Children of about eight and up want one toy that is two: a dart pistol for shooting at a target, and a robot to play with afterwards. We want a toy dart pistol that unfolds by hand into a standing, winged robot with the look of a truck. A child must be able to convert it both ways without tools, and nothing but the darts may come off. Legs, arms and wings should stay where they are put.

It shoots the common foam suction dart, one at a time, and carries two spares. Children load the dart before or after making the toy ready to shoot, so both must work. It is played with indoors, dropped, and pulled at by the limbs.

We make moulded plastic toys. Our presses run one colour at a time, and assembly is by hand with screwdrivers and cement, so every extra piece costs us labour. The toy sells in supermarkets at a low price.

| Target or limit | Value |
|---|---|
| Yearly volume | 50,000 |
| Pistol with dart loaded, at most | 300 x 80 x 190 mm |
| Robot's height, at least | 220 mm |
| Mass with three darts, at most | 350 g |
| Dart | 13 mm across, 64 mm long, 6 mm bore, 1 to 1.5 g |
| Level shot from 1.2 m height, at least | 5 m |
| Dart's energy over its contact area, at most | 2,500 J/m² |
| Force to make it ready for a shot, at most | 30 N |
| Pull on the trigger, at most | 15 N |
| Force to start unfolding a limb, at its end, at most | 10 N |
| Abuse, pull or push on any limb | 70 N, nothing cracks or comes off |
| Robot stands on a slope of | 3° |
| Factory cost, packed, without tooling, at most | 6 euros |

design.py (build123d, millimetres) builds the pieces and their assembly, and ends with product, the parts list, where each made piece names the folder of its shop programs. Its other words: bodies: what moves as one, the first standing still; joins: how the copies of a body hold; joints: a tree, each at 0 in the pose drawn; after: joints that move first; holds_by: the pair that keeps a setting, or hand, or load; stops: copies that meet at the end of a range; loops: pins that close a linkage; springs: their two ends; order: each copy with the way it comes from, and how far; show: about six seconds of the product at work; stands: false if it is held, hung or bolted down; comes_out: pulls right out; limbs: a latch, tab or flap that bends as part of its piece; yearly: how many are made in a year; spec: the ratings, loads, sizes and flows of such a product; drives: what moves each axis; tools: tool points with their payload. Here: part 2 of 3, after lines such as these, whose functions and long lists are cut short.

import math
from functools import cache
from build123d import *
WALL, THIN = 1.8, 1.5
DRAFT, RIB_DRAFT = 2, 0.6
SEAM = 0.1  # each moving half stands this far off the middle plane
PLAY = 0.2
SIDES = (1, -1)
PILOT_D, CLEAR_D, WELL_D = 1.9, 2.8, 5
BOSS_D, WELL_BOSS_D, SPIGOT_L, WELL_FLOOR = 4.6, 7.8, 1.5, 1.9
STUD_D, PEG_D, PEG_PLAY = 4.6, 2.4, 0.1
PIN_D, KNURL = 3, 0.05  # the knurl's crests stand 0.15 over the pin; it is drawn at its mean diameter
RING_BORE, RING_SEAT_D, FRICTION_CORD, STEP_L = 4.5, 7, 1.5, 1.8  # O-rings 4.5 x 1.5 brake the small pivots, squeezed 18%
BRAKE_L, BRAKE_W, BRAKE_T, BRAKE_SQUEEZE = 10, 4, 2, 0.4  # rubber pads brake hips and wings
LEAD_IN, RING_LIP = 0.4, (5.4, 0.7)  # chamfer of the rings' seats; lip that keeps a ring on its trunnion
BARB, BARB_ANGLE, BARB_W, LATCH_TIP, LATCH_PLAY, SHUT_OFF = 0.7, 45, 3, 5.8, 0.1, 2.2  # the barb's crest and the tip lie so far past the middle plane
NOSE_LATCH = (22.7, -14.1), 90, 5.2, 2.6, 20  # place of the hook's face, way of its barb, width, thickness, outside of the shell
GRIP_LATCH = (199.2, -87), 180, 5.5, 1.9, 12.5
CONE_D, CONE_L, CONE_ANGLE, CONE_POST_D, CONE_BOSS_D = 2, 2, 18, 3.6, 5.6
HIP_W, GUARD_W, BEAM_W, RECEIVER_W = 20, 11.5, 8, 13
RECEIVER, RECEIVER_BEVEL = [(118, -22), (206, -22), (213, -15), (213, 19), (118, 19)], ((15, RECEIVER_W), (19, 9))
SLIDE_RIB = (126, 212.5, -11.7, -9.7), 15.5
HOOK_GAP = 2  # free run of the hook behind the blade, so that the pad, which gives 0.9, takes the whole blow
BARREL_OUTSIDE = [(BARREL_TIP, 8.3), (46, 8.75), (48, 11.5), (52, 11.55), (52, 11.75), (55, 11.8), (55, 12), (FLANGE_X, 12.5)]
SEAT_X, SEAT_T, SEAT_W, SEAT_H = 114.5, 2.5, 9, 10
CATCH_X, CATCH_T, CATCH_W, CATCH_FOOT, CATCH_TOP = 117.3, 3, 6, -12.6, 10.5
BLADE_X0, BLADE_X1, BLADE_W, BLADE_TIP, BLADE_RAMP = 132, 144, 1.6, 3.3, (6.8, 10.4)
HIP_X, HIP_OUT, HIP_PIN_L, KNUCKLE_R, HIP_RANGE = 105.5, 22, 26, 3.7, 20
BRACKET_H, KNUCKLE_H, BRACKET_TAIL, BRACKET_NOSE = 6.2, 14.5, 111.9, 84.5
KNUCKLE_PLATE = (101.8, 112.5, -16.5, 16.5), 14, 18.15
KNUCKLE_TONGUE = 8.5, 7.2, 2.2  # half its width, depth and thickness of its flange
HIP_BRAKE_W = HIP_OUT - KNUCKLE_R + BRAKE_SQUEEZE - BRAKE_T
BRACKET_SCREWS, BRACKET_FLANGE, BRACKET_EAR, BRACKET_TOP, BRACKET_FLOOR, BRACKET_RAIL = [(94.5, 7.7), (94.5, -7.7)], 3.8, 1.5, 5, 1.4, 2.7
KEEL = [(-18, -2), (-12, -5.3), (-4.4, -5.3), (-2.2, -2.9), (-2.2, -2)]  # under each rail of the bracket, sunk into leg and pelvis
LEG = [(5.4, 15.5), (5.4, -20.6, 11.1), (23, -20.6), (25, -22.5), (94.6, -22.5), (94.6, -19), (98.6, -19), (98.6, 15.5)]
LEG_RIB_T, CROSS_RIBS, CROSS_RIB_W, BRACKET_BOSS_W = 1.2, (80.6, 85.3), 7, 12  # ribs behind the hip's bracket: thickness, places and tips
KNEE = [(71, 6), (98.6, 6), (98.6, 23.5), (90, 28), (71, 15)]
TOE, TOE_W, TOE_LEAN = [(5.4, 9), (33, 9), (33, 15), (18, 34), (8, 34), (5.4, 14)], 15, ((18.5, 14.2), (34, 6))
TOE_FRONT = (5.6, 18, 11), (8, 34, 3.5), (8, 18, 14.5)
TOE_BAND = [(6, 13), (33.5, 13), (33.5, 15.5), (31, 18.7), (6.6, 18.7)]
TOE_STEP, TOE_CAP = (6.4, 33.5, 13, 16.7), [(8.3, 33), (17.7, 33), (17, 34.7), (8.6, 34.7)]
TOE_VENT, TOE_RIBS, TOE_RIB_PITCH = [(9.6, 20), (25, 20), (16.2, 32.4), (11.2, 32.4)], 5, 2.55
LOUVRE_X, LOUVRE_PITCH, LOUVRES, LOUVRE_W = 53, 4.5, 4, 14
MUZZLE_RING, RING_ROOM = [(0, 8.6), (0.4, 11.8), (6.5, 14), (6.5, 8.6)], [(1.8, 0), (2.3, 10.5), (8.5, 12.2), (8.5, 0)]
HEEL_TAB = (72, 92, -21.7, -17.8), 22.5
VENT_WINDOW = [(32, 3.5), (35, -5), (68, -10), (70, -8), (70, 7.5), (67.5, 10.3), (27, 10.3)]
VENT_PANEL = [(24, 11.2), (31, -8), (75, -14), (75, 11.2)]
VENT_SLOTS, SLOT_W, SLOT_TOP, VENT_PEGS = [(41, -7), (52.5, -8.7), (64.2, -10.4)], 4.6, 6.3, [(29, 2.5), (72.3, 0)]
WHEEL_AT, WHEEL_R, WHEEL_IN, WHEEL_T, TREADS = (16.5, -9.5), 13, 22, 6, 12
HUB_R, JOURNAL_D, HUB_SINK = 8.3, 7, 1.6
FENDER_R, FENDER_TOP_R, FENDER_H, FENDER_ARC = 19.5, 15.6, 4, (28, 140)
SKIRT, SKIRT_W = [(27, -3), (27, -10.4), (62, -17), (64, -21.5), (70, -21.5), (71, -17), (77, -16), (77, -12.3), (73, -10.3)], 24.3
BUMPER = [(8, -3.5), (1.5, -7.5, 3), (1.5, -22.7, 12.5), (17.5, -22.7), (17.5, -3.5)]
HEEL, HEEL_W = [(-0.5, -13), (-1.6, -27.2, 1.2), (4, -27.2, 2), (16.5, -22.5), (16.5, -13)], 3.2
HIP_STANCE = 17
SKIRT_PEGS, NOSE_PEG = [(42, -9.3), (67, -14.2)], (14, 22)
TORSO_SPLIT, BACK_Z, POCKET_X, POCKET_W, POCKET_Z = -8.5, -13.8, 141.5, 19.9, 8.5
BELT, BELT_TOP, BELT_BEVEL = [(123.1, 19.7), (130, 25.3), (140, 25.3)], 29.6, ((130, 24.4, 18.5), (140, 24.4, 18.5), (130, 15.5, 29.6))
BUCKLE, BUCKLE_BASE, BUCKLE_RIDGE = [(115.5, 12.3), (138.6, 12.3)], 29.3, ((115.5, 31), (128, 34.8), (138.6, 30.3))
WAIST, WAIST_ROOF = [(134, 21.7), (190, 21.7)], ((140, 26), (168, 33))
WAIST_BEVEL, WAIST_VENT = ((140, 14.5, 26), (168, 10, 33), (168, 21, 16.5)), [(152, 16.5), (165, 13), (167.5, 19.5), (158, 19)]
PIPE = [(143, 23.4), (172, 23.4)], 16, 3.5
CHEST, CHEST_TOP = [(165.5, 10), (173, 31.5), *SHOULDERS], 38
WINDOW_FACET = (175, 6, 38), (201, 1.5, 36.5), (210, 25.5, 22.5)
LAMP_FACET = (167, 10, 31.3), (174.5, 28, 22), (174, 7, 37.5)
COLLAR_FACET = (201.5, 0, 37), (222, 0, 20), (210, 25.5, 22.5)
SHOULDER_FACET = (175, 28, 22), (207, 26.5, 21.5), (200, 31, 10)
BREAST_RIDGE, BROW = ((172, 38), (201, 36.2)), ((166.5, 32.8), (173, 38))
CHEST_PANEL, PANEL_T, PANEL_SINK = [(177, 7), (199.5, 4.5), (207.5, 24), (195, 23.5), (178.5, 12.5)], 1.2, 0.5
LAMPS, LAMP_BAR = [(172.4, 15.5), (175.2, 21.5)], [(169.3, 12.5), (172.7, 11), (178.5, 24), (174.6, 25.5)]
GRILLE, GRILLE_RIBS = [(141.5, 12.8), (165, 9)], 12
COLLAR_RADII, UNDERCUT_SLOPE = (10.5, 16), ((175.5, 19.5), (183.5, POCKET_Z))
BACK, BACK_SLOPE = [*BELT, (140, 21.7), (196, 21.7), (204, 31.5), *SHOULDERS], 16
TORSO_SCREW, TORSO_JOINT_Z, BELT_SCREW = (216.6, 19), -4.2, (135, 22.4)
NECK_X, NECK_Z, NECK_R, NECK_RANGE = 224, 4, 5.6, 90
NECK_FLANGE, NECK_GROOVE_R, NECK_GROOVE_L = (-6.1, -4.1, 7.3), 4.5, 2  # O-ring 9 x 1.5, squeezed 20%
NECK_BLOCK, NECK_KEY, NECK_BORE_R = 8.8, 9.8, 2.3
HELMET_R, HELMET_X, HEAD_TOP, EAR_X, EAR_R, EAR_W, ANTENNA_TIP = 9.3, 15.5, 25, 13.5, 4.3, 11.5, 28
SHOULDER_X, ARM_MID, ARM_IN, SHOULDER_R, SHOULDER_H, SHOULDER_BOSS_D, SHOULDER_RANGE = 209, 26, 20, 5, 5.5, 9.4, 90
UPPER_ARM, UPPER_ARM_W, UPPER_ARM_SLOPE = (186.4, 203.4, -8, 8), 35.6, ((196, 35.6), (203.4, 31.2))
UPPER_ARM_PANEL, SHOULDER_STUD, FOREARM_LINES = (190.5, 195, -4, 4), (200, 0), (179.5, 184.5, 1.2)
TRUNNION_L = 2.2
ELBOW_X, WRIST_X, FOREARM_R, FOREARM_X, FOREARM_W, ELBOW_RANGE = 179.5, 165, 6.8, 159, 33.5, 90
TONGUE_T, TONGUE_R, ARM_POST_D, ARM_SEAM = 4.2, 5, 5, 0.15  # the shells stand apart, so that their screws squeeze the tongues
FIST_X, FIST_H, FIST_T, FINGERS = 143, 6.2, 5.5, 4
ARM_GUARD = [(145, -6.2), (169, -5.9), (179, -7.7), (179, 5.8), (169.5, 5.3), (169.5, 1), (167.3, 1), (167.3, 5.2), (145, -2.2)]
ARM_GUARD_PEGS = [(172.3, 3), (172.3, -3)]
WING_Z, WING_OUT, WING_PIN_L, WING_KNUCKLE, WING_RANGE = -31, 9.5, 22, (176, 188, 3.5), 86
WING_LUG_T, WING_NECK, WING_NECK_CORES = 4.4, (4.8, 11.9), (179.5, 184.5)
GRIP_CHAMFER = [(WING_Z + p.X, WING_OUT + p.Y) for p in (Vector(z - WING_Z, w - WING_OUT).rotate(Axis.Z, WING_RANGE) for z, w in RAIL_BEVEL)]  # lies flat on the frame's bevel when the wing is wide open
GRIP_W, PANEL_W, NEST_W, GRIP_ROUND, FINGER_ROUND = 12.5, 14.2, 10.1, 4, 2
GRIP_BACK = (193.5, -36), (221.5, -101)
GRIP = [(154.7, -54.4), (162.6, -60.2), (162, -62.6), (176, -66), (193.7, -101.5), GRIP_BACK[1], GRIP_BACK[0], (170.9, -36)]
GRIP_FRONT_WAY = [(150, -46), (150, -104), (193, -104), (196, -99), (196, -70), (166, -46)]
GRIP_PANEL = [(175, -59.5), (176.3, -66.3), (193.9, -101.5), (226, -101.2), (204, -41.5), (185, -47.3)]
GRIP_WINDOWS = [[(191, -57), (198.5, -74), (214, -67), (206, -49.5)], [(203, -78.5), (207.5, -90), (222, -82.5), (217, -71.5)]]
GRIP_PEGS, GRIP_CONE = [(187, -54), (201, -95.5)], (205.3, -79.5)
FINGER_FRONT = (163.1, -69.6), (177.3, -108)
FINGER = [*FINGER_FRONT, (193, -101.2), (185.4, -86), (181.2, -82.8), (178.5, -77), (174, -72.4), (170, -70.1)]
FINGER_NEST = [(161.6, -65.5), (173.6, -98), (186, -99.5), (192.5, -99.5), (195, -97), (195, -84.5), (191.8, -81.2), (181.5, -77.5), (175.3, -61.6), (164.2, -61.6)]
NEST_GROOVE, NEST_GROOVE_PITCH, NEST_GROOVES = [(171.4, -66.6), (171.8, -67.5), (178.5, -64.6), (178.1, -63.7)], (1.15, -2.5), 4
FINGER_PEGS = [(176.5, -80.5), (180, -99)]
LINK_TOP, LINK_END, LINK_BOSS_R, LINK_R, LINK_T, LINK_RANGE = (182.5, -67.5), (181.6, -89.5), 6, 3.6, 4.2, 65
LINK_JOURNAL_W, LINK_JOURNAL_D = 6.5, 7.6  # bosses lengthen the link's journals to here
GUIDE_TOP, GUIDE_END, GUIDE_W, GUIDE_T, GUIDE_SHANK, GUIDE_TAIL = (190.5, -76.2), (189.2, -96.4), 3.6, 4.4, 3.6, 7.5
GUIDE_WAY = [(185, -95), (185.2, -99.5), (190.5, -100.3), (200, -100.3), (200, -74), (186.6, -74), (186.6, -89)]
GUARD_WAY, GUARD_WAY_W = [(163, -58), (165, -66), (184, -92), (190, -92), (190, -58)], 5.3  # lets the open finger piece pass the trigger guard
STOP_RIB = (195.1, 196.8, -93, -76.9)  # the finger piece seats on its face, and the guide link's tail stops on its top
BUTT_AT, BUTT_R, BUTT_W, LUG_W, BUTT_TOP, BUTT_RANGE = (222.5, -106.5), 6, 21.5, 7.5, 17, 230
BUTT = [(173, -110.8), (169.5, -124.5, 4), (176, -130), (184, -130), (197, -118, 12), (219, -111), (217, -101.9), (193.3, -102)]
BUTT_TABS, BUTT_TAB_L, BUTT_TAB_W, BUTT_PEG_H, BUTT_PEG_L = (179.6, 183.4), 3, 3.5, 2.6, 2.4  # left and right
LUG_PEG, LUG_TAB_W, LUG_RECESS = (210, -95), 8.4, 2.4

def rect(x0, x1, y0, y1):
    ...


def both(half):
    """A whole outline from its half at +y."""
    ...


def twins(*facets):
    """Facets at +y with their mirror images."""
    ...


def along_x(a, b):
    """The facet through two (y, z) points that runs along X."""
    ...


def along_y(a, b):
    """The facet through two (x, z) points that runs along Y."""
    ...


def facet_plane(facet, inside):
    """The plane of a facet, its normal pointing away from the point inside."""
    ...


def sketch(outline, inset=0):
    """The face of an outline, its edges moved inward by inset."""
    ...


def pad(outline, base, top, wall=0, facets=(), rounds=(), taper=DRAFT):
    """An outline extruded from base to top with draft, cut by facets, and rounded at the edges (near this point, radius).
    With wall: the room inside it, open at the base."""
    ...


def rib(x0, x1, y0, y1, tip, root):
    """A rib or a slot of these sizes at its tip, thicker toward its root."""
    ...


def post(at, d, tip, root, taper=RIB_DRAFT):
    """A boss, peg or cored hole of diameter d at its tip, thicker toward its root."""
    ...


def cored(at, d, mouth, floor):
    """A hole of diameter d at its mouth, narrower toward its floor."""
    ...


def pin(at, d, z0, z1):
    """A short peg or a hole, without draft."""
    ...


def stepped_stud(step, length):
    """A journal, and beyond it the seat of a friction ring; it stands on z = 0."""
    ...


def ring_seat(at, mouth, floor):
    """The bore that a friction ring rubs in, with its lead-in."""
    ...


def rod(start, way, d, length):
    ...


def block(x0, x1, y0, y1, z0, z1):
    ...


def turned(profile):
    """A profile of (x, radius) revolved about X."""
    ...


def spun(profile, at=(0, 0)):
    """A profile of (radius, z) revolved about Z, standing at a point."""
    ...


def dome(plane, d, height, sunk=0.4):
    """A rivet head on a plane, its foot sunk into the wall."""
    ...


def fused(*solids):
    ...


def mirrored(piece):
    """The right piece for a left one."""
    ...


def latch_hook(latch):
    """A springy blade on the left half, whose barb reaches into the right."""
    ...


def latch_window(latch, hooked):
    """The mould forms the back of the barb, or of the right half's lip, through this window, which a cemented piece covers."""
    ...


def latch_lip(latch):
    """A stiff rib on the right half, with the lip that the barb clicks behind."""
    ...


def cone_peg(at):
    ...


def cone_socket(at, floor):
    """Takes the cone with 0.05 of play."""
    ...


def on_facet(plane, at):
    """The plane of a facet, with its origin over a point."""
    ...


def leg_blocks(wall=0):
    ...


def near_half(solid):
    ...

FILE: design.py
@cache
def leg_skin():
    toe_vent = pad(TOE_VENT, 4, TOE_W + 1, taper=0).split(facet_plane(along_x(*TOE_LEAN), (0, 0, 0)).offset(0.7), Keep.BOTTOM)
    fender = spun([(WHEEL_R + 0.6, HIP_W - 1), (FENDER_R + 0.9, HIP_W - 1), (FENDER_TOP_R, HIP_W + FENDER_H), (WHEEL_R + 0.8, HIP_W + FENDER_H)], WHEEL_AT)
    arc = [Vector(WHEEL_AT) + Vector(30, 0).rotate(Axis.Z, a) for a in (FENDER_ARC[0], sum(FENDER_ARC) / 2, FENDER_ARC[1])]
    with BuildPart() as part:
        add(leg_blocks())
        add([pad(TOE_BAND, SEAM, TOE_W + 0.6, facets=[TOE_FRONT]), pad(rect(*TOE_STEP), SEAM, TOE_W + 1.4, facets=[TOE_FRONT]), pad(TOE_CAP, SEAM, 3.2)])
        add(toe_vent.cut(*(block(0, 40, y - 0.25, y + 0.25, 0, 20) for y in (TOE_VENT[0][1] + TOE_RIB_PITCH * k for k in range(1, TOE_RIBS)))))
        for x in (LOUVRE_X + LOUVRE_PITCH * k for k in range(LOUVRES)):
            add(pad([(x, 14), (x + 4, 14), (x + 4, 16.4), (x, 17)], SEAM, LOUVRE_W, taper=1.5))
        add(near_half(turned([(0, 0), *MUZZLE_RING[:3], (MUZZLE_RING[2][0], 0)])))
        add(fender & pad([WHEEL_AT, *((p.X, p.Y) for p in arc)], HIP_W - 2, HIP_W + 6) & pad(rect(LEG[0][0] + 0.9, 50, -20, 20), HIP_W - 2, HIP_W + 6))
        add(pad(rect(*HEEL_TAB[0]), HIP_W - 1, HEEL_TAB[1], taper=8))
    return part.part


def leg_keel_way():
    """The bracket's keels sink into this slot, which the bracket covers."""
    outline = both([(HIP_X + x, bracket_half_width(x)) for x in (KEEL[0][0] - 0.1, -KNUCKLE_R)])
    return pad(outline, HIP_OUT + KEEL[1][1] - 0.2, HIP_W + 1, taper=-SHUT_OFF)


def leg_ribs():
    """Two ribs cross the leg under the bracket's nose, and two tie them to its screws' bosses; they take the push of the hip's stop."""
    half = LEG_RIB_T / 2
    return [*(rib(x - half, x + half, LEG[3][1], KNEE[3][1], CROSS_RIB_W, HIP_W) for x in CROSS_RIBS),
            *(rib(CROSS_RIBS[0], x, y - half, y + half, BRACKET_BOSS_W, HIP_W) for x, y in BRACKET_SCREWS)]


def leg(pegged):
    """An open shell. The left one has the cone peg and the latch's hook, the right one their socket and lip."""
    room = fused(*leg_blocks(WALL), near_half(turned(RING_ROOM)))
    bosses = [*(post(at, BOSS_D, BRACKET_BOSS_W, HIP_W) for at in BRACKET_SCREWS), *(pin(at, PEG_D, HIP_W - WALL - THIN, HIP_W) for at in VENT_PEGS),
              post(NOSE_PEG, CONE_POST_D if pegged else CONE_BOSS_D, 0, TOE_W)]
    x, y = NOSE_LATCH[0]
    with BuildPart() as part:
        add(leg_skin())
        add(room.cut(*bosses, *leg_ribs()), mode=Mode.SUBTRACT)
        add([rod((-1, 0, 0), (1, 0, 0), 2 * MUZZLE_RING[0][1], 4), rod((HIP_X, 0, 0), (-1, 0, 0), 2 * BARREL_OUTSIDE[-1][1] + 0.6, HIP_X - CROSS_RIBS[0] + LEG_RIB_T)], mode=Mode.SUBTRACT)
        add(pad(VENT_WINDOW, HIP_W - WALL - 0.01, HIP_W + 0.01, taper=0), mode=Mode.SUBTRACT)
        add([cored(at, PILOT_D, HIP_W, BRACKET_BOSS_W - 1) for at in BRACKET_SCREWS], mode=Mode.SUBTRACT)
        add([pin(at, PEG_D + PEG_PLAY, HIP_W - 3, HIP_W + 1) for at in SKIRT_PEGS], mode=Mode.SUBTRACT)
        add(pin(WHEEL_AT, STUD_D + PLAY, HIP_W - 3, HIP_W + 1), mode=Mode.SUBTRACT)
        add(leg_keel_way(), mode=Mode.SUBTRACT)
        if pegged:
            add([cone_peg(NOSE_PEG), latch_hook(NOSE_LATCH)])
        else:
            add([latch_lip(NOSE_LATCH), rib(x - 0.7, x + 0.7, y + 2, y + 4.8, SEAM, HIP_W - 0.5)])
            add(cone_socket(NOSE_PEG, 9), mode=Mode.SUBTRACT)
        add(latch_window(NOSE_LATCH, pegged), mode=Mode.SUBTRACT)
    return part.part


def make_leg_left():
    return leg(True)


def make_leg_right():
    return mirrored(leg(False))


def make_vent_panel():
    """Lies behind the leg's window; flat, so it serves both sides."""
    with BuildPart() as part:
        with BuildSketch():
            add(sketch(VENT_PANEL))
            for x, bottom in VENT_SLOTS:
                with Locations((x, (SLOT_TOP + bottom) / 2)):
                    SlotOverall(SLOT_TOP - bottom, SLOT_W, 90, mode=Mode.SUBTRACT)
            with Locations(*VENT_PEGS):
                Circle((PEG_D + PEG_PLAY) / 2, mode=Mode.SUBTRACT)
        extrude(amount=THIN / 2, both=True)
    return part.part


@cache
def skirt_skin():
    disc = WHEEL_IN - 0.3
    with BuildPart() as part:
        add(pad(SKIRT, SEAM, SKIRT_W, taper=1))
        add(post(WHEEL_AT, 2 * WHEEL_R + 1.2, disc, SKIRT_W + 1, 1), mode=Mode.SUBTRACT)
        add([post(WHEEL_AT, 2 * WHEEL_R - 0.4, SEAM, disc, -DRAFT), pad(BUMPER, SEAM, disc)])
        (x0, y0), (x1, y1, _) = HEEL[:2]
        add(pad(HEEL, SEAM, HEEL_W, facets=[((x0, y0, SEAM), (x1, y1, SEAM), (x0 + math.tan(math.radians(HIP_STANCE)), y0, SEAM + 1))]))  # its sole lies flat when the legs are spread
    return part.part


@cache
def make_skirt_left():
    """The dark side skirt, the disc behind the wheel and the half bumper that wraps the leg's corner, with the robot's heel."""
    x, y, radius = LEG[1]
    clear = [(x - 0.15, -3), (x - 0.15, y - 0.15, radius + 0.15), (BUMPER[3][0] - 0.8, y - 0.15), (BUMPER[3][0] - 0.8, -30), (90, -30), (90, 10), (0, 10), (0, -3)]
    with BuildPart() as part:
        add(skirt_skin())
        add(pad(clear, SEAM, HIP_W), mode=Mode.SUBTRACT)
        add(turned([(0, 0), (0, MUZZLE_RING[1][1] + 0.2), (8, MUZZLE_RING[2][1] + 0.8), (8, 0)]), mode=Mode.SUBTRACT)
        add(pad([(33, -5.8), (33, -9.6), (63, -15.3), (74.5, -14.4), (72.5, -12.2)], HIP_W - 0.01, SKIRT_W - WALL, taper=0).cut(*(pin(at, BOSS_D, 0, 30) for at in SKIRT_PEGS)), mode=Mode.SUBTRACT)
        add([pin(at, PEG_D, HIP_W - WALL, HIP_W) for at in SKIRT_PEGS])
        add(pin(WHEEL_AT, STUD_D + PLAY, HIP_W - 1, WHEEL_IN), mode=Mode.SUBTRACT)
    return part.part


def make_skirt_right():
    return mirrored(make_skirt_left())


def make_wheel():
    bore, face = JOURNAL_D / 2 + PLAY / 2, WHEEL_T - HUB_SINK
    with BuildPart() as part:
        add(spun([(bore, 0), (bore + THIN, 0), (bore + THIN + 0.1, face - THIN), (WHEEL_R - 2.1, face - THIN), (WHEEL_R - 2, 0), (WHEEL_R, 0),
                  (WHEEL_R - 0.2, WHEEL_T, 1.8), (HUB_R + 0.8, WHEEL_T), (HUB_R + 0.7, face), (bore + 0.05, face)]))
        with BuildSketch(Plane.XY.offset(WHEEL_T)):
            with PolarLocations(WHEEL_R, TREADS):
                Rectangle(4.4, 1.1)
        extrude(amount=-2.2, mode=Mode.SUBTRACT)
    return part.part


def make_hub():
    """Hub cap and axle in one; its stud clamps the skirt to the leg."""
    cap, shoulder, foot = WHEEL_T - HUB_SINK + PLAY, -0.3, HIP_W - WALL - WHEEL_IN + PLAY
    with BuildPart() as part:
        add(spun([(0, foot), (STUD_D / 2 - 0.05, foot), (STUD_D / 2, shoulder), (JOURNAL_D / 2 - 0.06, shoulder), (JOURNAL_D / 2, cap), (HUB_R, cap), (HUB_R, cap + 1.6),
                  (HUB_R - 1, cap + 1.6), (HUB_R - 1.3, cap + 1.1), (3, cap + 1.5), (2.6, cap + 2.2), (1.5, cap + 2.2), (1.3, cap + 1.8), (0, cap + 1.8)]))
        add(cored((0, 0), PILOT_D, foot, cap), mode=Mode.SUBTRACT)
    return part.part


def hip_pin_hole(start, length, play=0):
    return rod((0, start, 0), (0, 1, 0), PIN_D + play, length)


def bracket_half_width(x):
    """Of the bracket's tapering nose, at x from the hip's axis."""
    nose = BRACKET_NOSE - HIP_X
    return 2.4 + (BRACKET_H - 2.5) * min(1, (x - nose) / (-KNUCKLE_R - nose))


def keel_outline(side):
    outer = [(x, side * (bracket_half_width(x) - 0.05)) for x in (KEEL[0][0], -KNUCKLE_R, KEEL[-1][0])]
    return [*outer, *((x, y - side * (BRACKET_RAIL - 0.2)) for x, y in reversed(outer))]


def make_hip_bracket():
    """Screwed to the leg; its tail lies flat on the knuckle's plate at the stop. The origin is on the hip's axis."""
    foot, nose, tail, plate = HIP_W - HIP_OUT, BRACKET_NOSE - HIP_X, BRACKET_TAIL - HIP_X, KNUCKLE_PLATE[2] - HIP_OUT
    screws = [(x - HIP_X, y) for x, y in BRACKET_SCREWS]
    outline = both([(x, bracket_half_width(x)) for x in (nose, -KNUCKLE_R, tail)])
    stop = [Vector(x, plate).rotate(Axis.Z, HIP_RANGE) for x in (0, tail)]
    with BuildPart() as part:
        with BuildSketch(Plane.XY.offset(foot)):
            with Locations((screws[0][0], 0)):
                SlotCenterToCenter(2 * screws[0][1], 2 * BRACKET_FLANGE, 90)
        extrude(amount=BRACKET_EAR - foot)
        add([pad(outline, 0, foot, taper=0), pad(rect(2.2, tail, 0.1 - BRACKET_H, BRACKET_H - 0.1), foot, foot - 0.7, taper=0)])
        split(bisect_by=facet_plane(along_y(*((p.X, p.Y) for p in stop)), (0, 0, 0)), keep=Keep.BOTTOM)
        add(pad(outline, 0, BRACKET_TOP, facets=[along_y((nose, 1), (nose + 8, BRACKET_TOP))], taper=1))
        add([pad(keel_outline(side), foot, KEEL[1][1], facets=[along_y(*KEEL[:2]), along_y(*KEEL[2:4])], taper=1) for side in SIDES])
        add(pad(both([(nose + 4, 0.7), (-KNUCKLE_R, BRACKET_H - BRACKET_RAIL), (tail + 1, BRACKET_H - BRACKET_RAIL)]), BRACKET_FLOOR, 6, taper=-1), mode=Mode.SUBTRACT)
        add(Rot(90, 0, 0) * spun([(0, -BRACKET_H), (KNUCKLE_R, 0.15 - BRACKET_H), (KNUCKLE_R, BRACKET_H - 0.15), (0, BRACKET_H)]))
        add([hip_pin_hole(-8, 16, PLAY), *(pin(at, CLEAR_D, foot, 1) for at in screws), *(pin(at, WELL_D, 0, 6) for at in screws)], mode=Mode.SUBTRACT)
    return part.part


def knuckle_pockets():
    """The seat of the brake pad, and room for the bracket's keels."""
    floor = HIP_BRAKE_W - HIP_OUT
    return fused(block(-BRAKE_W / 2 - 0.1, BRAKE_W / 2 + 0.1, -BRAKE_L / 2 - 0.2, BRAKE_L / 2 + 0.2, floor, 0),
                 *(pad(rect(-5, -BRAKE_W / 2, y, y + BRACKET_RAIL + 0.3), floor, 0, taper=-SHUT_OFF) for y in (-BRACKET_H, BRACKET_H - BRACKET_RAIL - 0.3)))


def knuckle_tongue():
    """Leads from the knuckle's plate along the frame's wall, turns inward as a flange, and runs on into the room of the rib behind the seat."""
    (_, x1, *_), low, high = KNUCKLE_PLATE
    half, lap, thick = KNUCKLE_TONGUE
    start, face, top = x1 - 1 - HIP_X, SEAT_X + SEAT_T - HIP_X, high - HIP_OUT
    under = pad(rect(start - 1, face - thick, -half - 1, half + 1), low - HIP_OUT, top - lap - 1, taper=-SHUT_OFF)
    return pad(rect(start, face + 4, -half, half), top, top - lap, taper=SHUT_OFF).cut(under)


def seat_rib_room():
    """The frame's rib behind the spring seat, with the gap for the cement, seen from the hip's axis."""
    face = SEAT_X + SEAT_T - HIP_X
    return rib(face, face + 5, -SEAT_H, SEAT_H, CATCH_W - HIP_OUT, HIP_W - HIP_OUT)


def make_hip_knuckle():
    """Two yellow lugs, with the origin on the hip's axis. Their plate is cemented inside the frame's wall,
    and its tongue's flange to the rib behind the spring seat, where it takes the push of the hip's stop in shear."""
    (x0, x1, y0, y1), low, high = KNUCKLE_PLATE
    crown = fused(rod((0, y0, 0), (0, 1, 0), 2 * KNUCKLE_R - 0.2, y1 - y0), pad(rect(0.1 - KNUCKLE_R, KNUCKLE_R - 0.1, y0, y1), 0, high - HIP_OUT, taper=-1))
    with BuildPart() as part:
        add(pad(rect(x0 - HIP_X, x1 - HIP_X, y0, y1), high - HIP_OUT, low - HIP_OUT, taper=1))
        add(knuckle_tongue())
        add([knuckle_pockets(), seat_rib_room()], mode=Mode.SUBTRACT)
        for side in (1, -1):
            add(crown & pad(rect(-5, 5, side * (BRACKET_H + 0.1), side * KNUCKLE_H), high - HIP_OUT, 5, taper=RIB_DRAFT))
            add(pad(rect(-2, 2, side * (BRACKET_H + 1.9), side * (KNUCKLE_H - 1.8)), low - HIP_OUT, -3.3), mode=Mode.SUBTRACT)
        add(hip_pin_hole(-KNUCKLE_H - 0.5, 2 * KNUCKLE_H + 1), mode=Mode.SUBTRACT)
    return part.part


# Torso, which is the cocking slide, and head


def torso_blocks(wall=0):
    ridge = [along_y(*BREAST_RIDGE), along_y(*BROW)]
    return [pad(both(BELT), TORSO_SPLIT, BELT_TOP, wall, twins(BELT_BEVEL)),
            pad(both(WAIST), TORSO_SPLIT, WAIST_ROOF[1][1], wall, [along_y(*WAIST_ROOF), *twins(WAIST_BEVEL)]),
            pad(both(CHEST), TORSO_SPLIT, CHEST_TOP + 1, wall, [*ridge, *twins(WINDOW_FACET, LAMP_FACET, COLLAR_FACET, SHOULDER_FACET)])]


def chest_plane(facet):
    return facet_plane(facet, (190, 0, 0))


def relief(outline, facet, low, high):
    """What lies over an outline between two heights off a facet."""
    plane = chest_plane(facet)
    return pad(outline, 0, 60, taper=0).split(plane.offset(high), Keep.BOTTOM).split(plane.offset(low), Keep.TOP)


def panel_plane(outline, facet):
    """Where a trim panel lies, and its outline in that plane."""
    plane = on_facet(chest_plane(facet), outline[0])
    return plane.offset(-PANEL_SINK), [tuple(plane.to_local_coords(on_facet(plane, at).origin))[:2] for at in outline]


def panel_recess(outline, facet):
    plane, flat = panel_plane(outline, facet)
    return Solid.extrude(plane * sketch(flat, -0.35), (0, 0, 3))


def buckle(base, wall=0, start=BUCKLE[0][0]):
    return pad(both([(start, BUCKLE[0][1]), BUCKLE[1]]), base, 36, wall, [along_y(*BUCKLE_RIDGE[:2]), along_y(*BUCKLE_RIDGE[1:])])


@cache
def chest_skin():
    collar = post((NECK_X, 0), 2 * COLLAR_RADII[1], 10, 40, 0).cut(post((NECK_X, 0), 2 * COLLAR_RADII[0], 0, 50, 0))
    with BuildPart() as half:  # the details of one side
        add(relief(LAMP_BAR, LAMP_FACET, -0.3, 0.5))
        add([dome(on_facet(chest_plane(LAMP_FACET).offset(0.5), at), 3.6, 0.6, 0.1) for at in LAMPS])
        add(collar & relief(rect(205, NECK_X - 2, 0, 17), COLLAR_FACET, -0.5, 0.7))
    sunk = [relief(WAIST_VENT, WAIST_BEVEL, -0.5, 0.3), panel_recess(CHEST_PANEL, WINDOW_FACET)]
    outline, top, radius = PIPE
    with BuildPart() as part:
        add([*torso_blocks(), buckle(BUCKLE_BASE)])
        add(pad(both([(BELT[0][0] + 0.4, BUCKLE[0][1]), (BELT[0][0] + 3, BUCKLE[0][1])]), BUCKLE_BASE, RECEIVER[3][1], taper=RIB_DRAFT))  # leans the other way under the buckle
        add(pad(both(outline), TORSO_SPLIT, top, rounds=[((160, side * 24, top), radius) for side in (1, -1)]))
        add([half.part, half.part.mirror(Plane.XZ)])
        add([*sunk, *(s.mirror(Plane.XZ) for s in sunk), panel_recess(both(GRILLE), along_y(*WAIST_ROOF))], mode=Mode.SUBTRACT)
    return part.part


def neck_seat():
    return rod((NECK_X - 4.5, 0, NECK_Z), (1, 0, 0), 2 * NECK_R + PLAY, 7)


def cocking_blade():
    """Its tip draws the plunger's hook; the ramp above it passes the end of the return spring."""
    low, high = BLADE_RAMP
    step = rib(BLADE_X1 - HOOK_GAP - 1, BLADE_X1 - 0.07, -BLADE_W, BLADE_W, BLADE_TIP, 40)
    ramp = facet_plane(along_y((BLADE_X1 - HOOK_GAP, low), (BLADE_X1, high)), (BLADE_X0, 0, high))
    return fused(rib(BLADE_X0, BLADE_X1 - HOOK_GAP, -BLADE_W, BLADE_W, BLADE_TIP, 40), step.split(ramp, Keep.BOTTOM))


def make_chest():
    """The front shell of the torso."""
    under = UNDERCUT_SLOPE[1][0]
    shoulder, bearing = post((SHOULDER_X, ARM_MID), SHOULDER_BOSS_D, SHOULDER_H, 30), rib(NECK_X + NECK_FLANGE[1] + 0.3, NECK_X, -NECK_BLOCK, NECK_BLOCK, NECK_Z, 30)
    inside = [shoulder, post(TORSO_SCREW, BOSS_D - 0.2, TORSO_JOINT_Z, 30), rib(BELT_SCREW[0] - 2.2, BELT[2][0], BELT_SCREW[1] - 2.2, 26, TORSO_SPLIT - 0.01, 30),
              rib(168, under + 1.8, 19.5, 21, POCKET_Z, 40), rib(under + 0.3, under + 1.8, 19.5, 32, POCKET_Z, 40)]
    ways = [pad(rect(POCKET_X, SHOULDER_X, POCKET_W - 2.2, 35), POCKET_Z, TORSO_SPLIT - 1, taper=-1).cut(shoulder),
            pad(rect(SHOULDER_X - 2, SHOULDER_X + SHOULDER_R + 0.05, ARM_MID - 2, 35), SHOULDER_H, TORSO_SPLIT - 1, taper=-RIB_DRAFT),
            pad(rect(172.5, under + 1, 21.4, 35), POCKET_Z - 1, UNDERCUT_SLOPE[0][1], facets=[along_y(*UNDERCUT_SLOPE)], taper=1),
            pad(rect(169, 174, 23.2, 35), POCKET_Z - 1, UNDERCUT_SLOPE[0][1], taper=1),
            ring_seat((SHOULDER_X, ARM_MID), SHOULDER_H, SHOULDER_H + TRUNNION_L + STEP_L + RING_LIP[1] + 0.4), cored((SHOULDER_X, ARM_MID - 0.8), 5, SHOULDER_H, 16.5),
            cored(TORSO_SCREW, PILOT_D, TORSO_JOINT_Z, 12), cored(BELT_SCREW, PILOT_D, TORSO_SPLIT, 8)]
    room = fused(*torso_blocks(WALL), buckle(20, WALL, BELT[0][0] + 1.2))
    with BuildPart() as part:
        add(chest_skin())
        add(room.cut(*inside, *(s.mirror(Plane.XZ) for s in inside), bearing, cocking_blade()), mode=Mode.SUBTRACT)
        add([*ways, *(s.mirror(Plane.XZ) for s in ways)], mode=Mode.SUBTRACT)
        add(pad(rect(120, 127, -RECEIVER_W - 0.3, RECEIVER_W + 0.3), RECEIVER[3][1] + 0.4, TORSO_SPLIT - 1, taper=-1), mode=Mode.SUBTRACT)
        add([pad(rect(NECK_X - 4.5, NECK_X + 2, -NECK_BLOCK, NECK_BLOCK), NECK_Z, TORSO_SPLIT - 1, taper=-DRAFT), neck_seat()], mode=Mode.SUBTRACT)
    return part.part


def back_skin(wall=0):
    return pad(both(BACK), TORSO_SPLIT, BACK_Z, wall, taper=BACK_SLOPE)


def back_wells():
    """Room for the screws' heads; those at the belt lie just outside the rail, where a driver reaches them."""
    (x, y), r = BELT_SCREW, WELL_D / 2 - 0.1
    wells = [post(TORSO_SCREW, WELL_D - 0.3, TORSO_JOINT_Z - WELL_FLOOR, BACK_Z - 1),
             pad([(x - r, y - r, r - 0.2), (x + r, y - r, r - 0.2), (x + r, y + 5), (x - r, y + 5)], TORSO_SPLIT - WELL_FLOOR, BACK_Z - 1, taper=-1)]
    return [*wells, *(well.mirror(Plane.XZ) for well in wells)]


def make_back():
    """The U-shaped back of the torso, which runs under the frame's ribs."""
    floor = BACK_Z + WALL
    standing = [pad(rect(POCKET_X + 0.5, SHOULDER_X - 4, POCKET_W - 1.8, POCKET_W + 0.15), floor - 0.1, POCKET_Z - 0.1, taper=RIB_DRAFT),
                post((SHOULDER_X, ARM_MID), SHOULDER_BOSS_D, -SHOULDER_H, TORSO_SPLIT), post(TORSO_SCREW, WELL_BOSS_D - 0.4, TORSO_JOINT_Z + 1.2, floor - 0.1),
                rib(NECK_X + NECK_FLANGE[0], NECK_X - 2, NECK_BLOCK - 1, NECK_BLOCK - 0.1, NECK_Z - 1.5, floor - 0.1)]
    bosses = [post((SHOULDER_X, ARM_MID), SHOULDER_BOSS_D, -SHOULDER_H, BACK_Z), rib(BELT_SCREW[0] - 4, BELT[2][0], BELT_SCREW[1] - 4, 26, TORSO_SPLIT, BACK_Z)]
    holes = [ring_seat((SHOULDER_X, ARM_MID), -SHOULDER_H, floor + 0.8),
             pin(TORSO_SCREW, BOSS_D + 0.1, TORSO_JOINT_Z, 0), pin(TORSO_SCREW, CLEAR_D, BACK_Z, 0), pin(BELT_SCREW, CLEAR_D - 0.2, BACK_Z, 0)]
    with BuildPart() as part:
        add(back_skin())
        add(back_skin(WALL).cut(*bosses, *(s.mirror(Plane.XZ) for s in bosses)), mode=Mode.SUBTRACT)
        add([*standing, *(s.mirror(Plane.XZ) for s in standing)])
        add(pad(rect(NECK_X + NECK_FLANGE[1] + 0.1, NECK_X - 1.1, -NECK_BLOCK - 0.1, NECK_BLOCK + 0.1), floor - 0.1, NECK_Z, taper=RIB_DRAFT).fuse(pad(rect(NECK_X - 2, NECK_X - 0.1, -NECK_BLOCK - 0.1, NECK_BLOCK + 0.1), TORSO_SPLIT, NECK_Z, taper=1.5)))
        add([*holes, *(s.mirror(Plane.XZ) for s in holes), *back_wells(), neck_seat()], mode=Mode.SUBTRACT)
        add(block(120, RECEIVER[2][0] + 0.5, -RECEIVER_W - 0.25, RECEIVER_W + 0.25, BACK_Z - 1, 0), mode=Mode.SUBTRACT)
        add(pad(rect(120, 127, -SLIDE_RIB[1] - 0.3, SLIDE_RIB[1] + 0.3), floor, 0, taper=-1), mode=Mode.SUBTRACT)
    return part.part


def make_chest_panel():
    """Flat, so it serves both sides."""
    with BuildPart() as part:
        extrude(sketch(panel_plane(CHEST_PANEL, WINDOW_FACET)[1]), amount=PANEL_T)
    return part.part


def make_grille():
    outline = panel_plane(both(GRILLE), along_y(*WAIST_ROOF))[1]
    pitch = outline[1][0] / GRILLE_RIBS
    with BuildPart() as part:
        extrude(sketch(outline), amount=PANEL_T + 0.6)
        ribs = [block(pitch * k - 0.5, pitch * k + 0.5, -5, 30, PANEL_T, 3) for k in range(1, GRILLE_RIBS)]
        add([groove & pad(outline, 0, 5, 1, taper=0) for groove in ribs], mode=Mode.SUBTRACT)
    return part.part


def helmet(wall=0):
    """Neck and helmet as one round body; the origin is where the neck leaves the torso."""
    f0, f1, flange = NECK_FLANGE
    neck = [(f0 - 1, 0), (f0 - 1, NECK_BORE_R), (0, NECK_BORE_R), (2, NECK_R - wall), (3 + wall, NECK_R - wall)] if wall else [
        (f0, 0), (f0, 1.5), (f0 + 0.2, flange), (f1 - 0.1, flange), (f1, NECK_GROOVE_R), (f1 + NECK_GROOVE_L, NECK_GROOVE_R), (f1 + NECK_GROOVE_L + 0.1, NECK_R),
        (0.1, NECK_R), (0.2, NECK_R + 1.1), (3, NECK_R + 1.1)]
    return turned([*neck, (4 + wall, HELMET_R - 1.2 - wall), (HELMET_X, HELMET_R - wall), (HEAD_TOP - wall, HELMET_R - wall, 8 - wall), (HEAD_TOP - wall, 0)])


def head_skin(side):
    """One half of the head, with half of each ear."""
    ear = Rot(90, 0, 0) * spun([(0, -EAR_W), (2, -EAR_W), (2.3, 0.8 - EAR_W), (EAR_R, 1.1 - EAR_W), (EAR_R, EAR_W - 1.1), (2.3, EAR_W - 0.8), (2, EAR_W), (0, EAR_W)])
    return fused(helmet(), Pos(EAR_X, 0) * ear).split(Plane.XY, Keep.TOP if side > 0 else Keep.BOTTOM)


def face_skin():
    ridge = HELMET_R + 1.6
    mouth = pad(both([(3.6, 2.8), (11.5, 4.2)]), 5, ridge, facets=twins(((3, 0, ridge), (12, 0, ridge), (3, 4, ridge - 2.4))))
    slits = [relief(rect(x, x + 0.6, side * 0.5, side * 3), ((3, 0, ridge), (12, 0, ridge), (3, side * 4, ridge - 2.4)), -0.35, 1) for x in (5.2, 7.2, 9.2) for side in (1, -1)]
    with BuildPart() as part:
        add([head_skin(1), mouth])
        add(slits, mode=Mode.SUBTRACT)
        for side in (1, -1):
            add(pad([(4.2, side * 4.4), (12, side * 5), (12, side * 7.4), (5, side * 6.6)], 3.5, HELMET_R - 1, taper=4))  # cheek guards
            add([pad(rect(x, x + 0.6, side * 5.1, side * 7.6), HELMET_R - 1.4, HELMET_R, taper=0) for x in (6.2, 8, 9.8)], mode=Mode.SUBTRACT)
            add(pad([(EAR_X, side * 8.2), (EAR_X, side * 11.2), (EAR_X + 7.5, side * 11.2), (ANTENNA_TIP, side * 10.2, 0.9), (ANTENNA_TIP, side * 8, 0.9), (EAR_X + 9, side * 7.6), (EAR_X + 8, side * 6)],
                    0, 4, facets=[along_y((EAR_X + 7, 4), (ANTENNA_TIP, 2.4))]))  # antenna
        add(turned([(15.5, 5), (15.5, HELMET_R + 0.9), (17, HELMET_R + 0.9), (18, 5)]) & pad(rect(14, 19, -7, 7), 0.5, 12))  # brow
        add(turned([(16, 0), (16, HELMET_R + 1.4), (HEAD_TOP + 1, HELMET_R + 1.4, 9), (HEAD_TOP + 1, 0)]) & pad(rect(15, 28, -1.7, 1.7), 0, 12, taper=3))  # crest
        add(turned([(12.6, HELMET_R + 2), (12.8, HELMET_R - 0.7), (15.2, HELMET_R - 0.6), (15.4, HELMET_R + 2)]) & block(12, 16, -6, 6, 0, 14), mode=Mode.SUBTRACT)  # visor
    return part.part


def make_face():
    with BuildPart() as part:
        add(face_skin())
        add(helmet(THIN).cut(post((EAR_X, 0), BOSS_D, -0.01, 12)), mode=Mode.SUBTRACT)
        add(pad(rect(NECK_FLANGE[0] + 0.15, NECK_FLANGE[1] - 0.05, -1.5, 1.5), NECK_R, NECK_KEY, taper=1))  # stop key
        add(pin((EAR_X, 0), BOSS_D, -SPIGOT_L, 0))
        add(cored((EAR_X, 0), PILOT_D, -SPIGOT_L, 7), mode=Mode.SUBTRACT)
    return part.part


def head_back_skin():
    return head_skin(-1).cut(post((EAR_X, 0), WELL_D, -SPIGOT_L - WELL_FLOOR, -12))


def make_head_back():
    with BuildPart() as part:
        add(head_back_skin())
        add(helmet(THIN).cut(post((EAR_X, 0), WELL_BOSS_D, 0.01, -12)), mode=Mode.SUBTRACT)
        add([pin((EAR_X, 0), BOSS_D + 0.1, -SPIGOT_L, 1), pin((EAR_X, 0), CLEAR_D, -5, 0)], mode=Mode.SUBTRACT)
    return part.part


# Arms


def eye_tongue(x, x_root, radius):
    """A flat tongue with an eye, which the forearm's shells squeeze."""
    halves = [fused(cored((x, 0), 2 * radius, ARM_MID, z), pad(rect(min(x, x_root), max(x, x_root), -radius, radius), ARM_MID, z, taper=RIB_DRAFT))
              .cut(post((x, 0), ARM_POST_D + PLAY, ARM_MID, z)) for z in (ARM_MID - TONGUE_T / 2, ARM_MID + TONGUE_T / 2)]
    return fused(*halves)

def upper_arm_skin():
    x0, x1, y0, y1 = UPPER_ARM
    bevels = twins(along_x((y1, UPPER_ARM_W - 2.5), (y1 - 2.5, UPPER_ARM_W)))
    knuckle = fused(rod((SHOULDER_X, -8, ARM_MID), (0, 1, 0), 2 * SHOULDER_R, 16), block(x1 - 2, SHOULDER_X, -8, 8, ARM_MID - SHOULDER_R, ARM_MID + SHOULDER_R))
    cheeks = rect(x1 - 3, SHOULDER_X + 6, -SHOULDER_H, SHOULDER_H)
    with BuildPart() as part:
        add([pad(rect(*UPPER_ARM), ARM_MID, UPPER_ARM_W, facets=[along_y(*UPPER_ARM_SLOPE), *bevels]), pad(rect(*UPPER_ARM), ARM_MID, ARM_IN, taper=1)])
        add(knuckle & fused(pad(cheeks, ARM_MID, ARM_MID + 6, taper=RIB_DRAFT), pad(cheeks, ARM_MID, ARM_MID - 3.5, taper=RIB_DRAFT)))
        add([block(x0 + 2, x0 + 2.8, y0, y1, UPPER_ARM_W - 0.5, UPPER_ARM_W + 1), block(*UPPER_ARM_PANEL, UPPER_ARM_W - 0.4, UPPER_ARM_W + 1)], mode=Mode.SUBTRACT)
        add(dome(on_facet(facet_plane(along_y(*UPPER_ARM_SLOPE), (x0, 0, ARM_MID)), SHOULDER_STUD), 4.4, 0.9))
    return part.part


def make_upper_arm():
    """Symmetric, so it serves both sides; its trunnions lie between chest and back."""
    x0, x1, _, y1 = UPPER_ARM
    (lip_d, lip_l), groove = RING_LIP, TRUNNION_L + STEP_L
    trunnion = fused(stepped_stud(TRUNNION_L, groove + lip_l), spun([(0, groove), (lip_d / 2, groove), (lip_d / 2, groove + 0.3), (lip_d / 2 - 0.4, groove + lip_l), (0, groove + lip_l)]))
    with BuildPart() as part:
        add(upper_arm_skin())
        add([Pos(SHOULDER_X, side * SHOULDER_H, ARM_MID) * Rot(-side * 90, 0, 0) * trunnion for side in (1, -1)])
        add(eye_tongue(ELBOW_X, x0 + 1, TONGUE_R))
        add(pad(rect(*UPPER_ARM), ARM_IN - 0.01, UPPER_ARM_W, WALL, [along_y(*UPPER_ARM_SLOPE), *twins(along_x((y1, UPPER_ARM_W - 2.5), (y1 - 2.5, UPPER_ARM_W)))], taper=1), mode=Mode.SUBTRACT)
        add(pad(rect(x1 - 4, SHOULDER_X + 2.2, WALL - SHOULDER_H, SHOULDER_H - WALL), ARM_IN - 0.01, ARM_MID + 2.8, taper=1), mode=Mode.SUBTRACT)
    return part.part


def forearm_skin(top, wall=0):
    outline = [(FOREARM_X, -FOREARM_R), (ELBOW_X + FOREARM_R, -FOREARM_R), (ELBOW_X + FOREARM_R, FOREARM_R, FOREARM_R), (FOREARM_X, FOREARM_R)]
    way = math.copysign(1, top - ARM_MID)
    return pad(outline, ARM_MID + way * ARM_SEAM, top, wall, twins(along_x((FOREARM_R, top - way * 1.5), (FOREARM_R - 1.7, top))))


def forearm_shell(top):
    """Half a forearm, open for the elbow's tongue and the fist's."""
    way = math.copysign(1, top - ARM_MID)
    z0, z1 = ARM_MID - TONGUE_T / 2 - PLAY, ARM_MID + TONGUE_T / 2 + PLAY
    with BuildPart() as part:
        add(forearm_skin(top))
        add(forearm_skin(top, THIN).cut(*(post((x, 0), 7.6, ARM_MID + way * TONGUE_T / 2, top) for x in (ELBOW_X, WRIST_X))), mode=Mode.SUBTRACT)
        rim = [block(ELBOW_X - TONGUE_R - 0.4, ELBOW_X + 8, -TONGUE_R - 0.3, 8, z0, z1), block(FOREARM_X - 1, FOREARM_X + 3, -4.1, 4.1, z0, z1)]
        add([way.cut(*(pin((x, 0), 8, 0, 40) for x in (ELBOW_X, WRIST_X))) for way in rim], mode=Mode.SUBTRACT)
    return part.part


@cache
def make_forearm_outer_left():
    with BuildPart() as part:
        add(forearm_shell(FOREARM_W))
        for x in (ELBOW_X, WRIST_X):
            add(cored((x, 0), ARM_POST_D, ARM_MID + TONGUE_T / 2, ARM_MID - TONGUE_T / 2 + 0.4))
            add(cored((x, 0), PILOT_D, ARM_MID - TONGUE_T / 2, FOREARM_W - THIN), mode=Mode.SUBTRACT)
        add([pin(at, PEG_D + PEG_PLAY, FOREARM_W - 3, FOREARM_W + 1) for at in ARM_GUARD_PEGS], mode=Mode.SUBTRACT)
        x0, x1, y = FOREARM_LINES
        add([block(x0, x1, side * y - 0.3, side * y + 0.3, FOREARM_W - 0.4, FOREARM_W + 1) for side in SIDES] + [block(x1 - 0.6, x1, -FOREARM_R, FOREARM_R, FOREARM_W - 0.4, FOREARM_W + 1)], mode=Mode.SUBTRACT)
    return part.part


def forearm_wells():
    return [pin((x, 0), WELL_D - 0.2, ARM_IN - 1, ARM_MID - TONGUE_T / 2 - WELL_FLOOR) for x in (ELBOW_X, WRIST_X)]


@cache
def make_forearm_inner_left():
    with BuildPart() as part:
        add(forearm_shell(ARM_IN))
        add([*forearm_wells(), *(pin((x, 0), CLEAR_D, ARM_IN, ARM_MID) for x in (ELBOW_X, WRIST_X))], mode=Mode.SUBTRACT)
    return part.part


def make_forearm_outer_right():
    return mirrored(make_forearm_outer_left())


def make_forearm_inner_right():
    return mirrored(make_forearm_inner_left())


def fist_skin():
    pitch, wrist = 2 * FIST_H / FINGERS, FOREARM_X - 0.1
    with BuildPart() as part:
        for way in (1, -1):
            top = ARM_MID + way * FIST_T
            add(pad(rect(FIST_X + 1, wrist, -FIST_H, FIST_H), ARM_MID, top - way * 0.6, facets=[along_y((FIST_X + 1, top - way * 3), (FIST_X + 4, top - way * 0.6))]))
            for y in (-FIST_H + pitch * k for k in range(FINGERS)):
                add(pad(rect(FIST_X, FIST_X + 8, y + 0.3, y + pitch - 0.3), ARM_MID, top, facets=[along_y((FIST_X, top - way * 2.6), (FIST_X + 3.2, top))]))
            add(pad([(FIST_X + 4, FIST_H - 1), (wrist - 3, FIST_H - 1), (wrist - 5, FIST_H + 1.6), (FIST_X + 4, FIST_H + 1.6, 1.2)], ARM_MID, ARM_MID + way * 2.5))  # thumb
    return part.part


@cache
def make_fist_left():
    with BuildPart() as part:
        add(fist_skin())
        add(eye_tongue(WRIST_X, FOREARM_X - 1, 4))
        add(pad(rect(FIST_X + 5, FOREARM_X - 1.9, 1.8 - FIST_H, FIST_H - 1.8), ARM_IN, ARM_MID + FIST_T - 2.4, taper=1), mode=Mode.SUBTRACT)
        add(pad(rect(FIST_X + 3.2, FIST_X + 7, 1.8 - FIST_H, FIST_H - 1.8), ARM_IN, ARM_MID + 2, taper=1), mode=Mode.SUBTRACT)
    return part.part


def make_fist_right():
    return mirrored(make_fist_left())


@cache
def make_arm_guard_left():
    with BuildPart() as part:
        add(pad(ARM_GUARD, FOREARM_W, FOREARM_W + 2.2, facets=[along_y((ARM_GUARD[0][0], FOREARM_W + 1.2), (FOREARM_X, FOREARM_W + 2.2))], taper=10))
        add(block(ELBOW_X - 4.5, ELBOW_X, -0.9, -0.1, FOREARM_W + 1.6, FOREARM_W + 3), mode=Mode.SUBTRACT)
        add([pin(at, PEG_D, FOREARM_W - THIN, FOREARM_W) for at in ARM_GUARD_PEGS])
        add(rib(FIST_X + 5, FIST_X + 6.4, -5.3, -2.4, ARM_MID + FIST_T + 0.3, FOREARM_W))  # rests on the fist when the tip is pressed
    return part.part


def make_arm_guard_right():
    return mirrored(make_arm_guard_left())


# Grip halves, which become the wings

LUG_ANGLE = math.degrees(math.atan2(LUG_PEG[1] - BUTT_AT[1], LUG_PEG[0] - BUTT_AT[0]))
LUG_L = math.dist(LUG_PEG, BUTT_AT)
SOLE = Vector(BUTT[4][:2]) - Vector(BUTT[5])
SOLE_ANGLE, SOLE_OFFSET = math.degrees(math.atan2(SOLE.Y, SOLE.X)), SOLE.normalized().cross(Vector(BUTT[5]) - Vector(BUTT_AT)).Z
LINK_STUDS = [(at, LINK_JOURNAL_W - 0.15) for at in (LINK_TOP, LINK_END)]  # the screws seat on the studs' ends


def middle(edge, z):
    return (edge[0][0] + edge[1][0]) / 2, (edge[0][1] + edge[1][1]) / 2, z


def grip_body(wall=0):
    """The grip's back, top and bottom, running on past its open front."""
    outline = [GRIP[0], (150, -101.9), GRIP_BACK[1], GRIP_BACK[0], GRIP[-1]]
    return pad(outline, SEAM, GRIP_W, wall, [along_x(*GRIP_CHAMFER)], [(middle(GRIP_BACK, GRIP_W), GRIP_ROUND)])


def butt_hinge_room(wall=0):
    return post(BUTT_AT, 2 * (BUTT_R + 0.4 + wall), 0, PANEL_W + 1, -1 if wall else RIB_DRAFT)


def grip_skin():
    return pad(GRIP, SEAM, GRIP_W, 0, [along_x(*GRIP_CHAMFER)], [(middle(GRIP_BACK, GRIP_W), GRIP_ROUND)]).cut(butt_hinge_room())


def wing_eye(length):
    return rod((WING_KNUCKLE[0] - 1, WING_Z, WING_OUT), (1, 0, 0), PIN_D + PLAY, length)


def guide_post(at):
    """The guide link turns on this post, between its shoulder and a screw's washer."""
    return [post(at, STUD_D + 1.8, GUIDE_W + GUIDE_T + 0.1, GRIP_W), post(at, STUD_D - 0.05, GUIDE_W - 0.1, GUIDE_W + GUIDE_T + 0.1)]


def lug_tab(grow, top, start=0):
    """The tab of the butt's lug, or with grow the room for it."""
    half, end = LUG_TAB_W / 2 + grow, LUG_L + LUG_TAB_W / 2 + grow
    return Pos(*BUTT_AT) * Rot(0, 0, LUG_ANGLE) * pad([(start, -half), (end, -half, half - 0.4), (end, half, half - 0.4), (start, half)], SEAM, top, taper=RIB_DRAFT)


def folded_back(body):
    """Turns a body from X, at the butt's pivot, to where the sole lies when the butt is folded right back."""
    return Pos(*BUTT_AT) * Rot(0, 0, SOLE_ANGLE + BUTT_RANGE) * body


def link_journal(at):
    return post(at, LINK_JOURNAL_D, LINK_JOURNAL_W, GRIP_W)


def link_bore(at):
    """Tapers as the link's stud does."""
    return post(at, STUD_D + PLAY / 2, LINK_JOURNAL_W - 0.01, PANEL_W)


def grip_half(pegged):
    """The left one has the cone peg and the latch's hook, the right one their socket and lip."""
    x0, x1, radius = WING_KNUCKLE
    top, neck = GRIP_BACK[0][1], WING_NECK[0]
    room = fused(grip_body(WALL).cut(butt_hinge_room(WALL)), pad(GRIP_FRONT_WAY, SEAM, GRIP_W - WALL), lug_tab(0.08, GRIP_W - WALL),
                 pad(rect(BUTT_AT[0] - 5, BUTT_AT[0] + 2, BUTT_AT[1], BUTT_AT[1] + 10.3), LUG_W + PLAY, 0, taper=-1))
    knuckle = fused(rod((x0, WING_Z, WING_OUT), (1, 0, 0), 2 * radius, x1 - x0),
                    block(x0, x1, top - 1.5, WING_Z, *WING_NECK).split(facet_plane(along_x((top + 0.4, neck), (WING_Z, WING_OUT - radius + 0.1)), (x0, top, WING_OUT)), Keep.BOTTOM))
    with BuildPart() as part:
        add(grip_skin())
        slope = facet_plane(along_x((top - 3, 1), (top - 11, GRIP_W - WALL)), (x0, top, GRIP_W))
        gussets = [rib(x, x + 1.4, top - 12, top, 1, GRIP_W).split(slope, Keep.BOTTOM) for x in (x0, (x0 + x1) / 2 - 0.7, x1 - 1.4)]
        x, y = GRIP_CONE
        cone = [post(GRIP_CONE, CONE_POST_D if pegged else CONE_BOSS_D, 0, GRIP_W), rib(x - 0.7, x + 0.7, y - 5.5, y, 1.5, GRIP_W)]
        add(room.cut(*gussets, rib(x0, x1, top - 3, top, 1, GRIP_W), *guide_post(GUIDE_TOP), link_journal(LINK_TOP), rib(*STOP_RIB, GUIDE_W, GRIP_W), *cone,
                     pin(LUG_PEG, PEG_D, GRIP_W - 2 * WALL, GRIP_W)), mode=Mode.SUBTRACT)
        add(knuckle & fused(*(pad(rect(x0, x1, top - 2, WING_Z + 5), WING_OUT, WING_OUT + way * 5, taper=RIB_DRAFT) for way in (1, -1))))
        add(pad(rect(x0 + 0.05, x1 - 0.05, top - 1.2, top + 0.05), neck, SEAM, taper=RIB_DRAFT))  # leans the other way under the knuckle
        add([rib(x - 0.8, x + 0.8, top - 3.5, WING_Z - radius + 0.1, WING_OUT - 0.1, -1) for x in WING_NECK_CORES], mode=Mode.SUBTRACT)
        add([wing_eye(x1 - x0 + 2), link_bore(LINK_TOP), *(pin(at, PEG_D + PEG_PLAY, 5, PANEL_W) for at in GRIP_PEGS)], mode=Mode.SUBTRACT)
        add(cored(GUIDE_TOP, PILOT_D, GUIDE_W - 0.2, GRIP_W - WALL), mode=Mode.SUBTRACT)
        if pegged:
            add([cone_peg(GRIP_CONE), latch_hook(GRIP_LATCH)])
        else:
            add(latch_lip(GRIP_LATCH))
            add(cone_socket(GRIP_CONE, GRIP_W - WALL - 0.5), mode=Mode.SUBTRACT)
        add(latch_window(GRIP_LATCH, pegged), mode=Mode.SUBTRACT)
    return part.part


def make_grip_half_left():
    return grip_half(True)


def make_grip_half_right():
    return mirrored(grip_half(False))


def wrap(edge, reach, top, grow, radius):
    """A body that follows a rounded edge of the grip at the distance grow, runs on past its ends, and reaches inward along X."""
    a, b = (Vector(p) + (Vector(p) - Vector(q)) * 0.2 for p, q in (edge, edge[::-1]))
    outline = [(a.X, a.Y), (b.X, b.Y), (b.X + reach, b.Y), (a.X + reach, a.Y)]
    return pad(outline, SEAM, top - grow, -grow, rounds=[(middle(edge, top), radius)])


def grip_panel_skin():
    with BuildPart() as part:
        add(wrap(GRIP_BACK, -50, PANEL_W, PANEL_W - GRIP_W, GRIP_ROUND))
        add(pad(GRIP_PANEL, SEAM, PANEL_W + 1, taper=1), mode=Mode.INTERSECT)
        add([butt_hinge_room(), *(pad(window, 0, PANEL_W + 1, taper=-1) for window in GRIP_WINDOWS)], mode=Mode.SUBTRACT)
    return part.part


def link_ring_seat():
    return ring_seat(LINK_TOP, PANEL_W, GRIP_W - 0.01)


@cache
def make_grip_panel_left():
    """Dark armour whose three bands wrap the back of the grip."""
    with BuildPart() as part:
        add(grip_panel_skin())
        add([Pos(0.05, 0) * wrap(GRIP_BACK, -60, GRIP_W, 0, GRIP_ROUND), lug_tab(0.4, GRIP_W - WALL + PLAY),
             pad(rect(BUTT_AT[0] - 4, BUTT_AT[0] + 3, BUTT_AT[1], BUTT_AT[1] + 10.3), LUG_W + PLAY, 0, taper=-1),
             folded_back(pad(rect(0, 16, -5, SOLE_OFFSET + 0.3), 0, PANEL_W + 1, taper=-1))], mode=Mode.SUBTRACT)
        add([pin(at, PEG_D, GRIP_W - WALL, GRIP_W) for at in GRIP_PEGS])
        add(link_ring_seat(), mode=Mode.SUBTRACT)
    return part.part


def make_grip_panel_right():
    return mirrored(make_grip_panel_left())


def finger_blocks(wall=0):
    return [pad(FINGER, SEAM, GRIP_W, wall, rounds=[(middle(FINGER_FRONT, GRIP_W), FINGER_ROUND)] if not wall else ()), pad(FINGER_NEST, SEAM, NEST_W, wall)]


def finger_skin():
    grooves = [[(x + k * NEST_GROOVE_PITCH[0], y + k * NEST_GROOVE_PITCH[1]) for x, y in NEST_GROOVE] for k in range(NEST_GROOVES)]
    body, nest = finger_blocks()
    return fused(body, nest.cut(*(pad(groove, NEST_W - 0.4, NEST_W + 1, taper=0) for groove in grooves)))


def finger_sole(x, depth=0):
    """The height of the finger piece's sole at x, so far inside it."""
    (x0, y0), (x1, y1) = FINGER[1:3]
    slope = (y1 - y0) / (x1 - x0)
    return y0 + (x - x0) * slope + depth * math.hypot(1, slope)


def finger_piece(tab):
    """The front of the grip; its top and its back nest in the grip half. The butt's tab, at that x, enters a notch in its sole."""
    notch = pad(rect(tab - 0.5, tab + BUTT_TAB_L + 0.15, finger_sole(tab) - 2, finger_sole(tab) + 4), BUTT_TAB_W + 0.3, 0, taper=-1)
    room = fused(*finger_blocks(THIN), pad(GUIDE_WAY, NEST_W - THIN, 0, taper=-1), pad(GUARD_WAY, GUARD_WAY_W, 0, taper=-1), notch)
    with BuildPart() as part:
        add(finger_skin())
        add(room.cut(*guide_post(GUIDE_END), link_journal(LINK_END)), mode=Mode.SUBTRACT)
        add([link_bore(LINK_END), *(pin(at, PEG_D + PEG_PLAY, 5, PANEL_W) for at in FINGER_PEGS)], mode=Mode.SUBTRACT)
        add(cored(GUIDE_END, PILOT_D, GUIDE_W - 0.2, NEST_W - 1), mode=Mode.SUBTRACT)
    return part.part


def make_finger_piece_left():
    return finger_piece(BUTT_TABS[0])


def make_finger_piece_right():
    return mirrored(finger_piece(BUTT_TABS[1]))
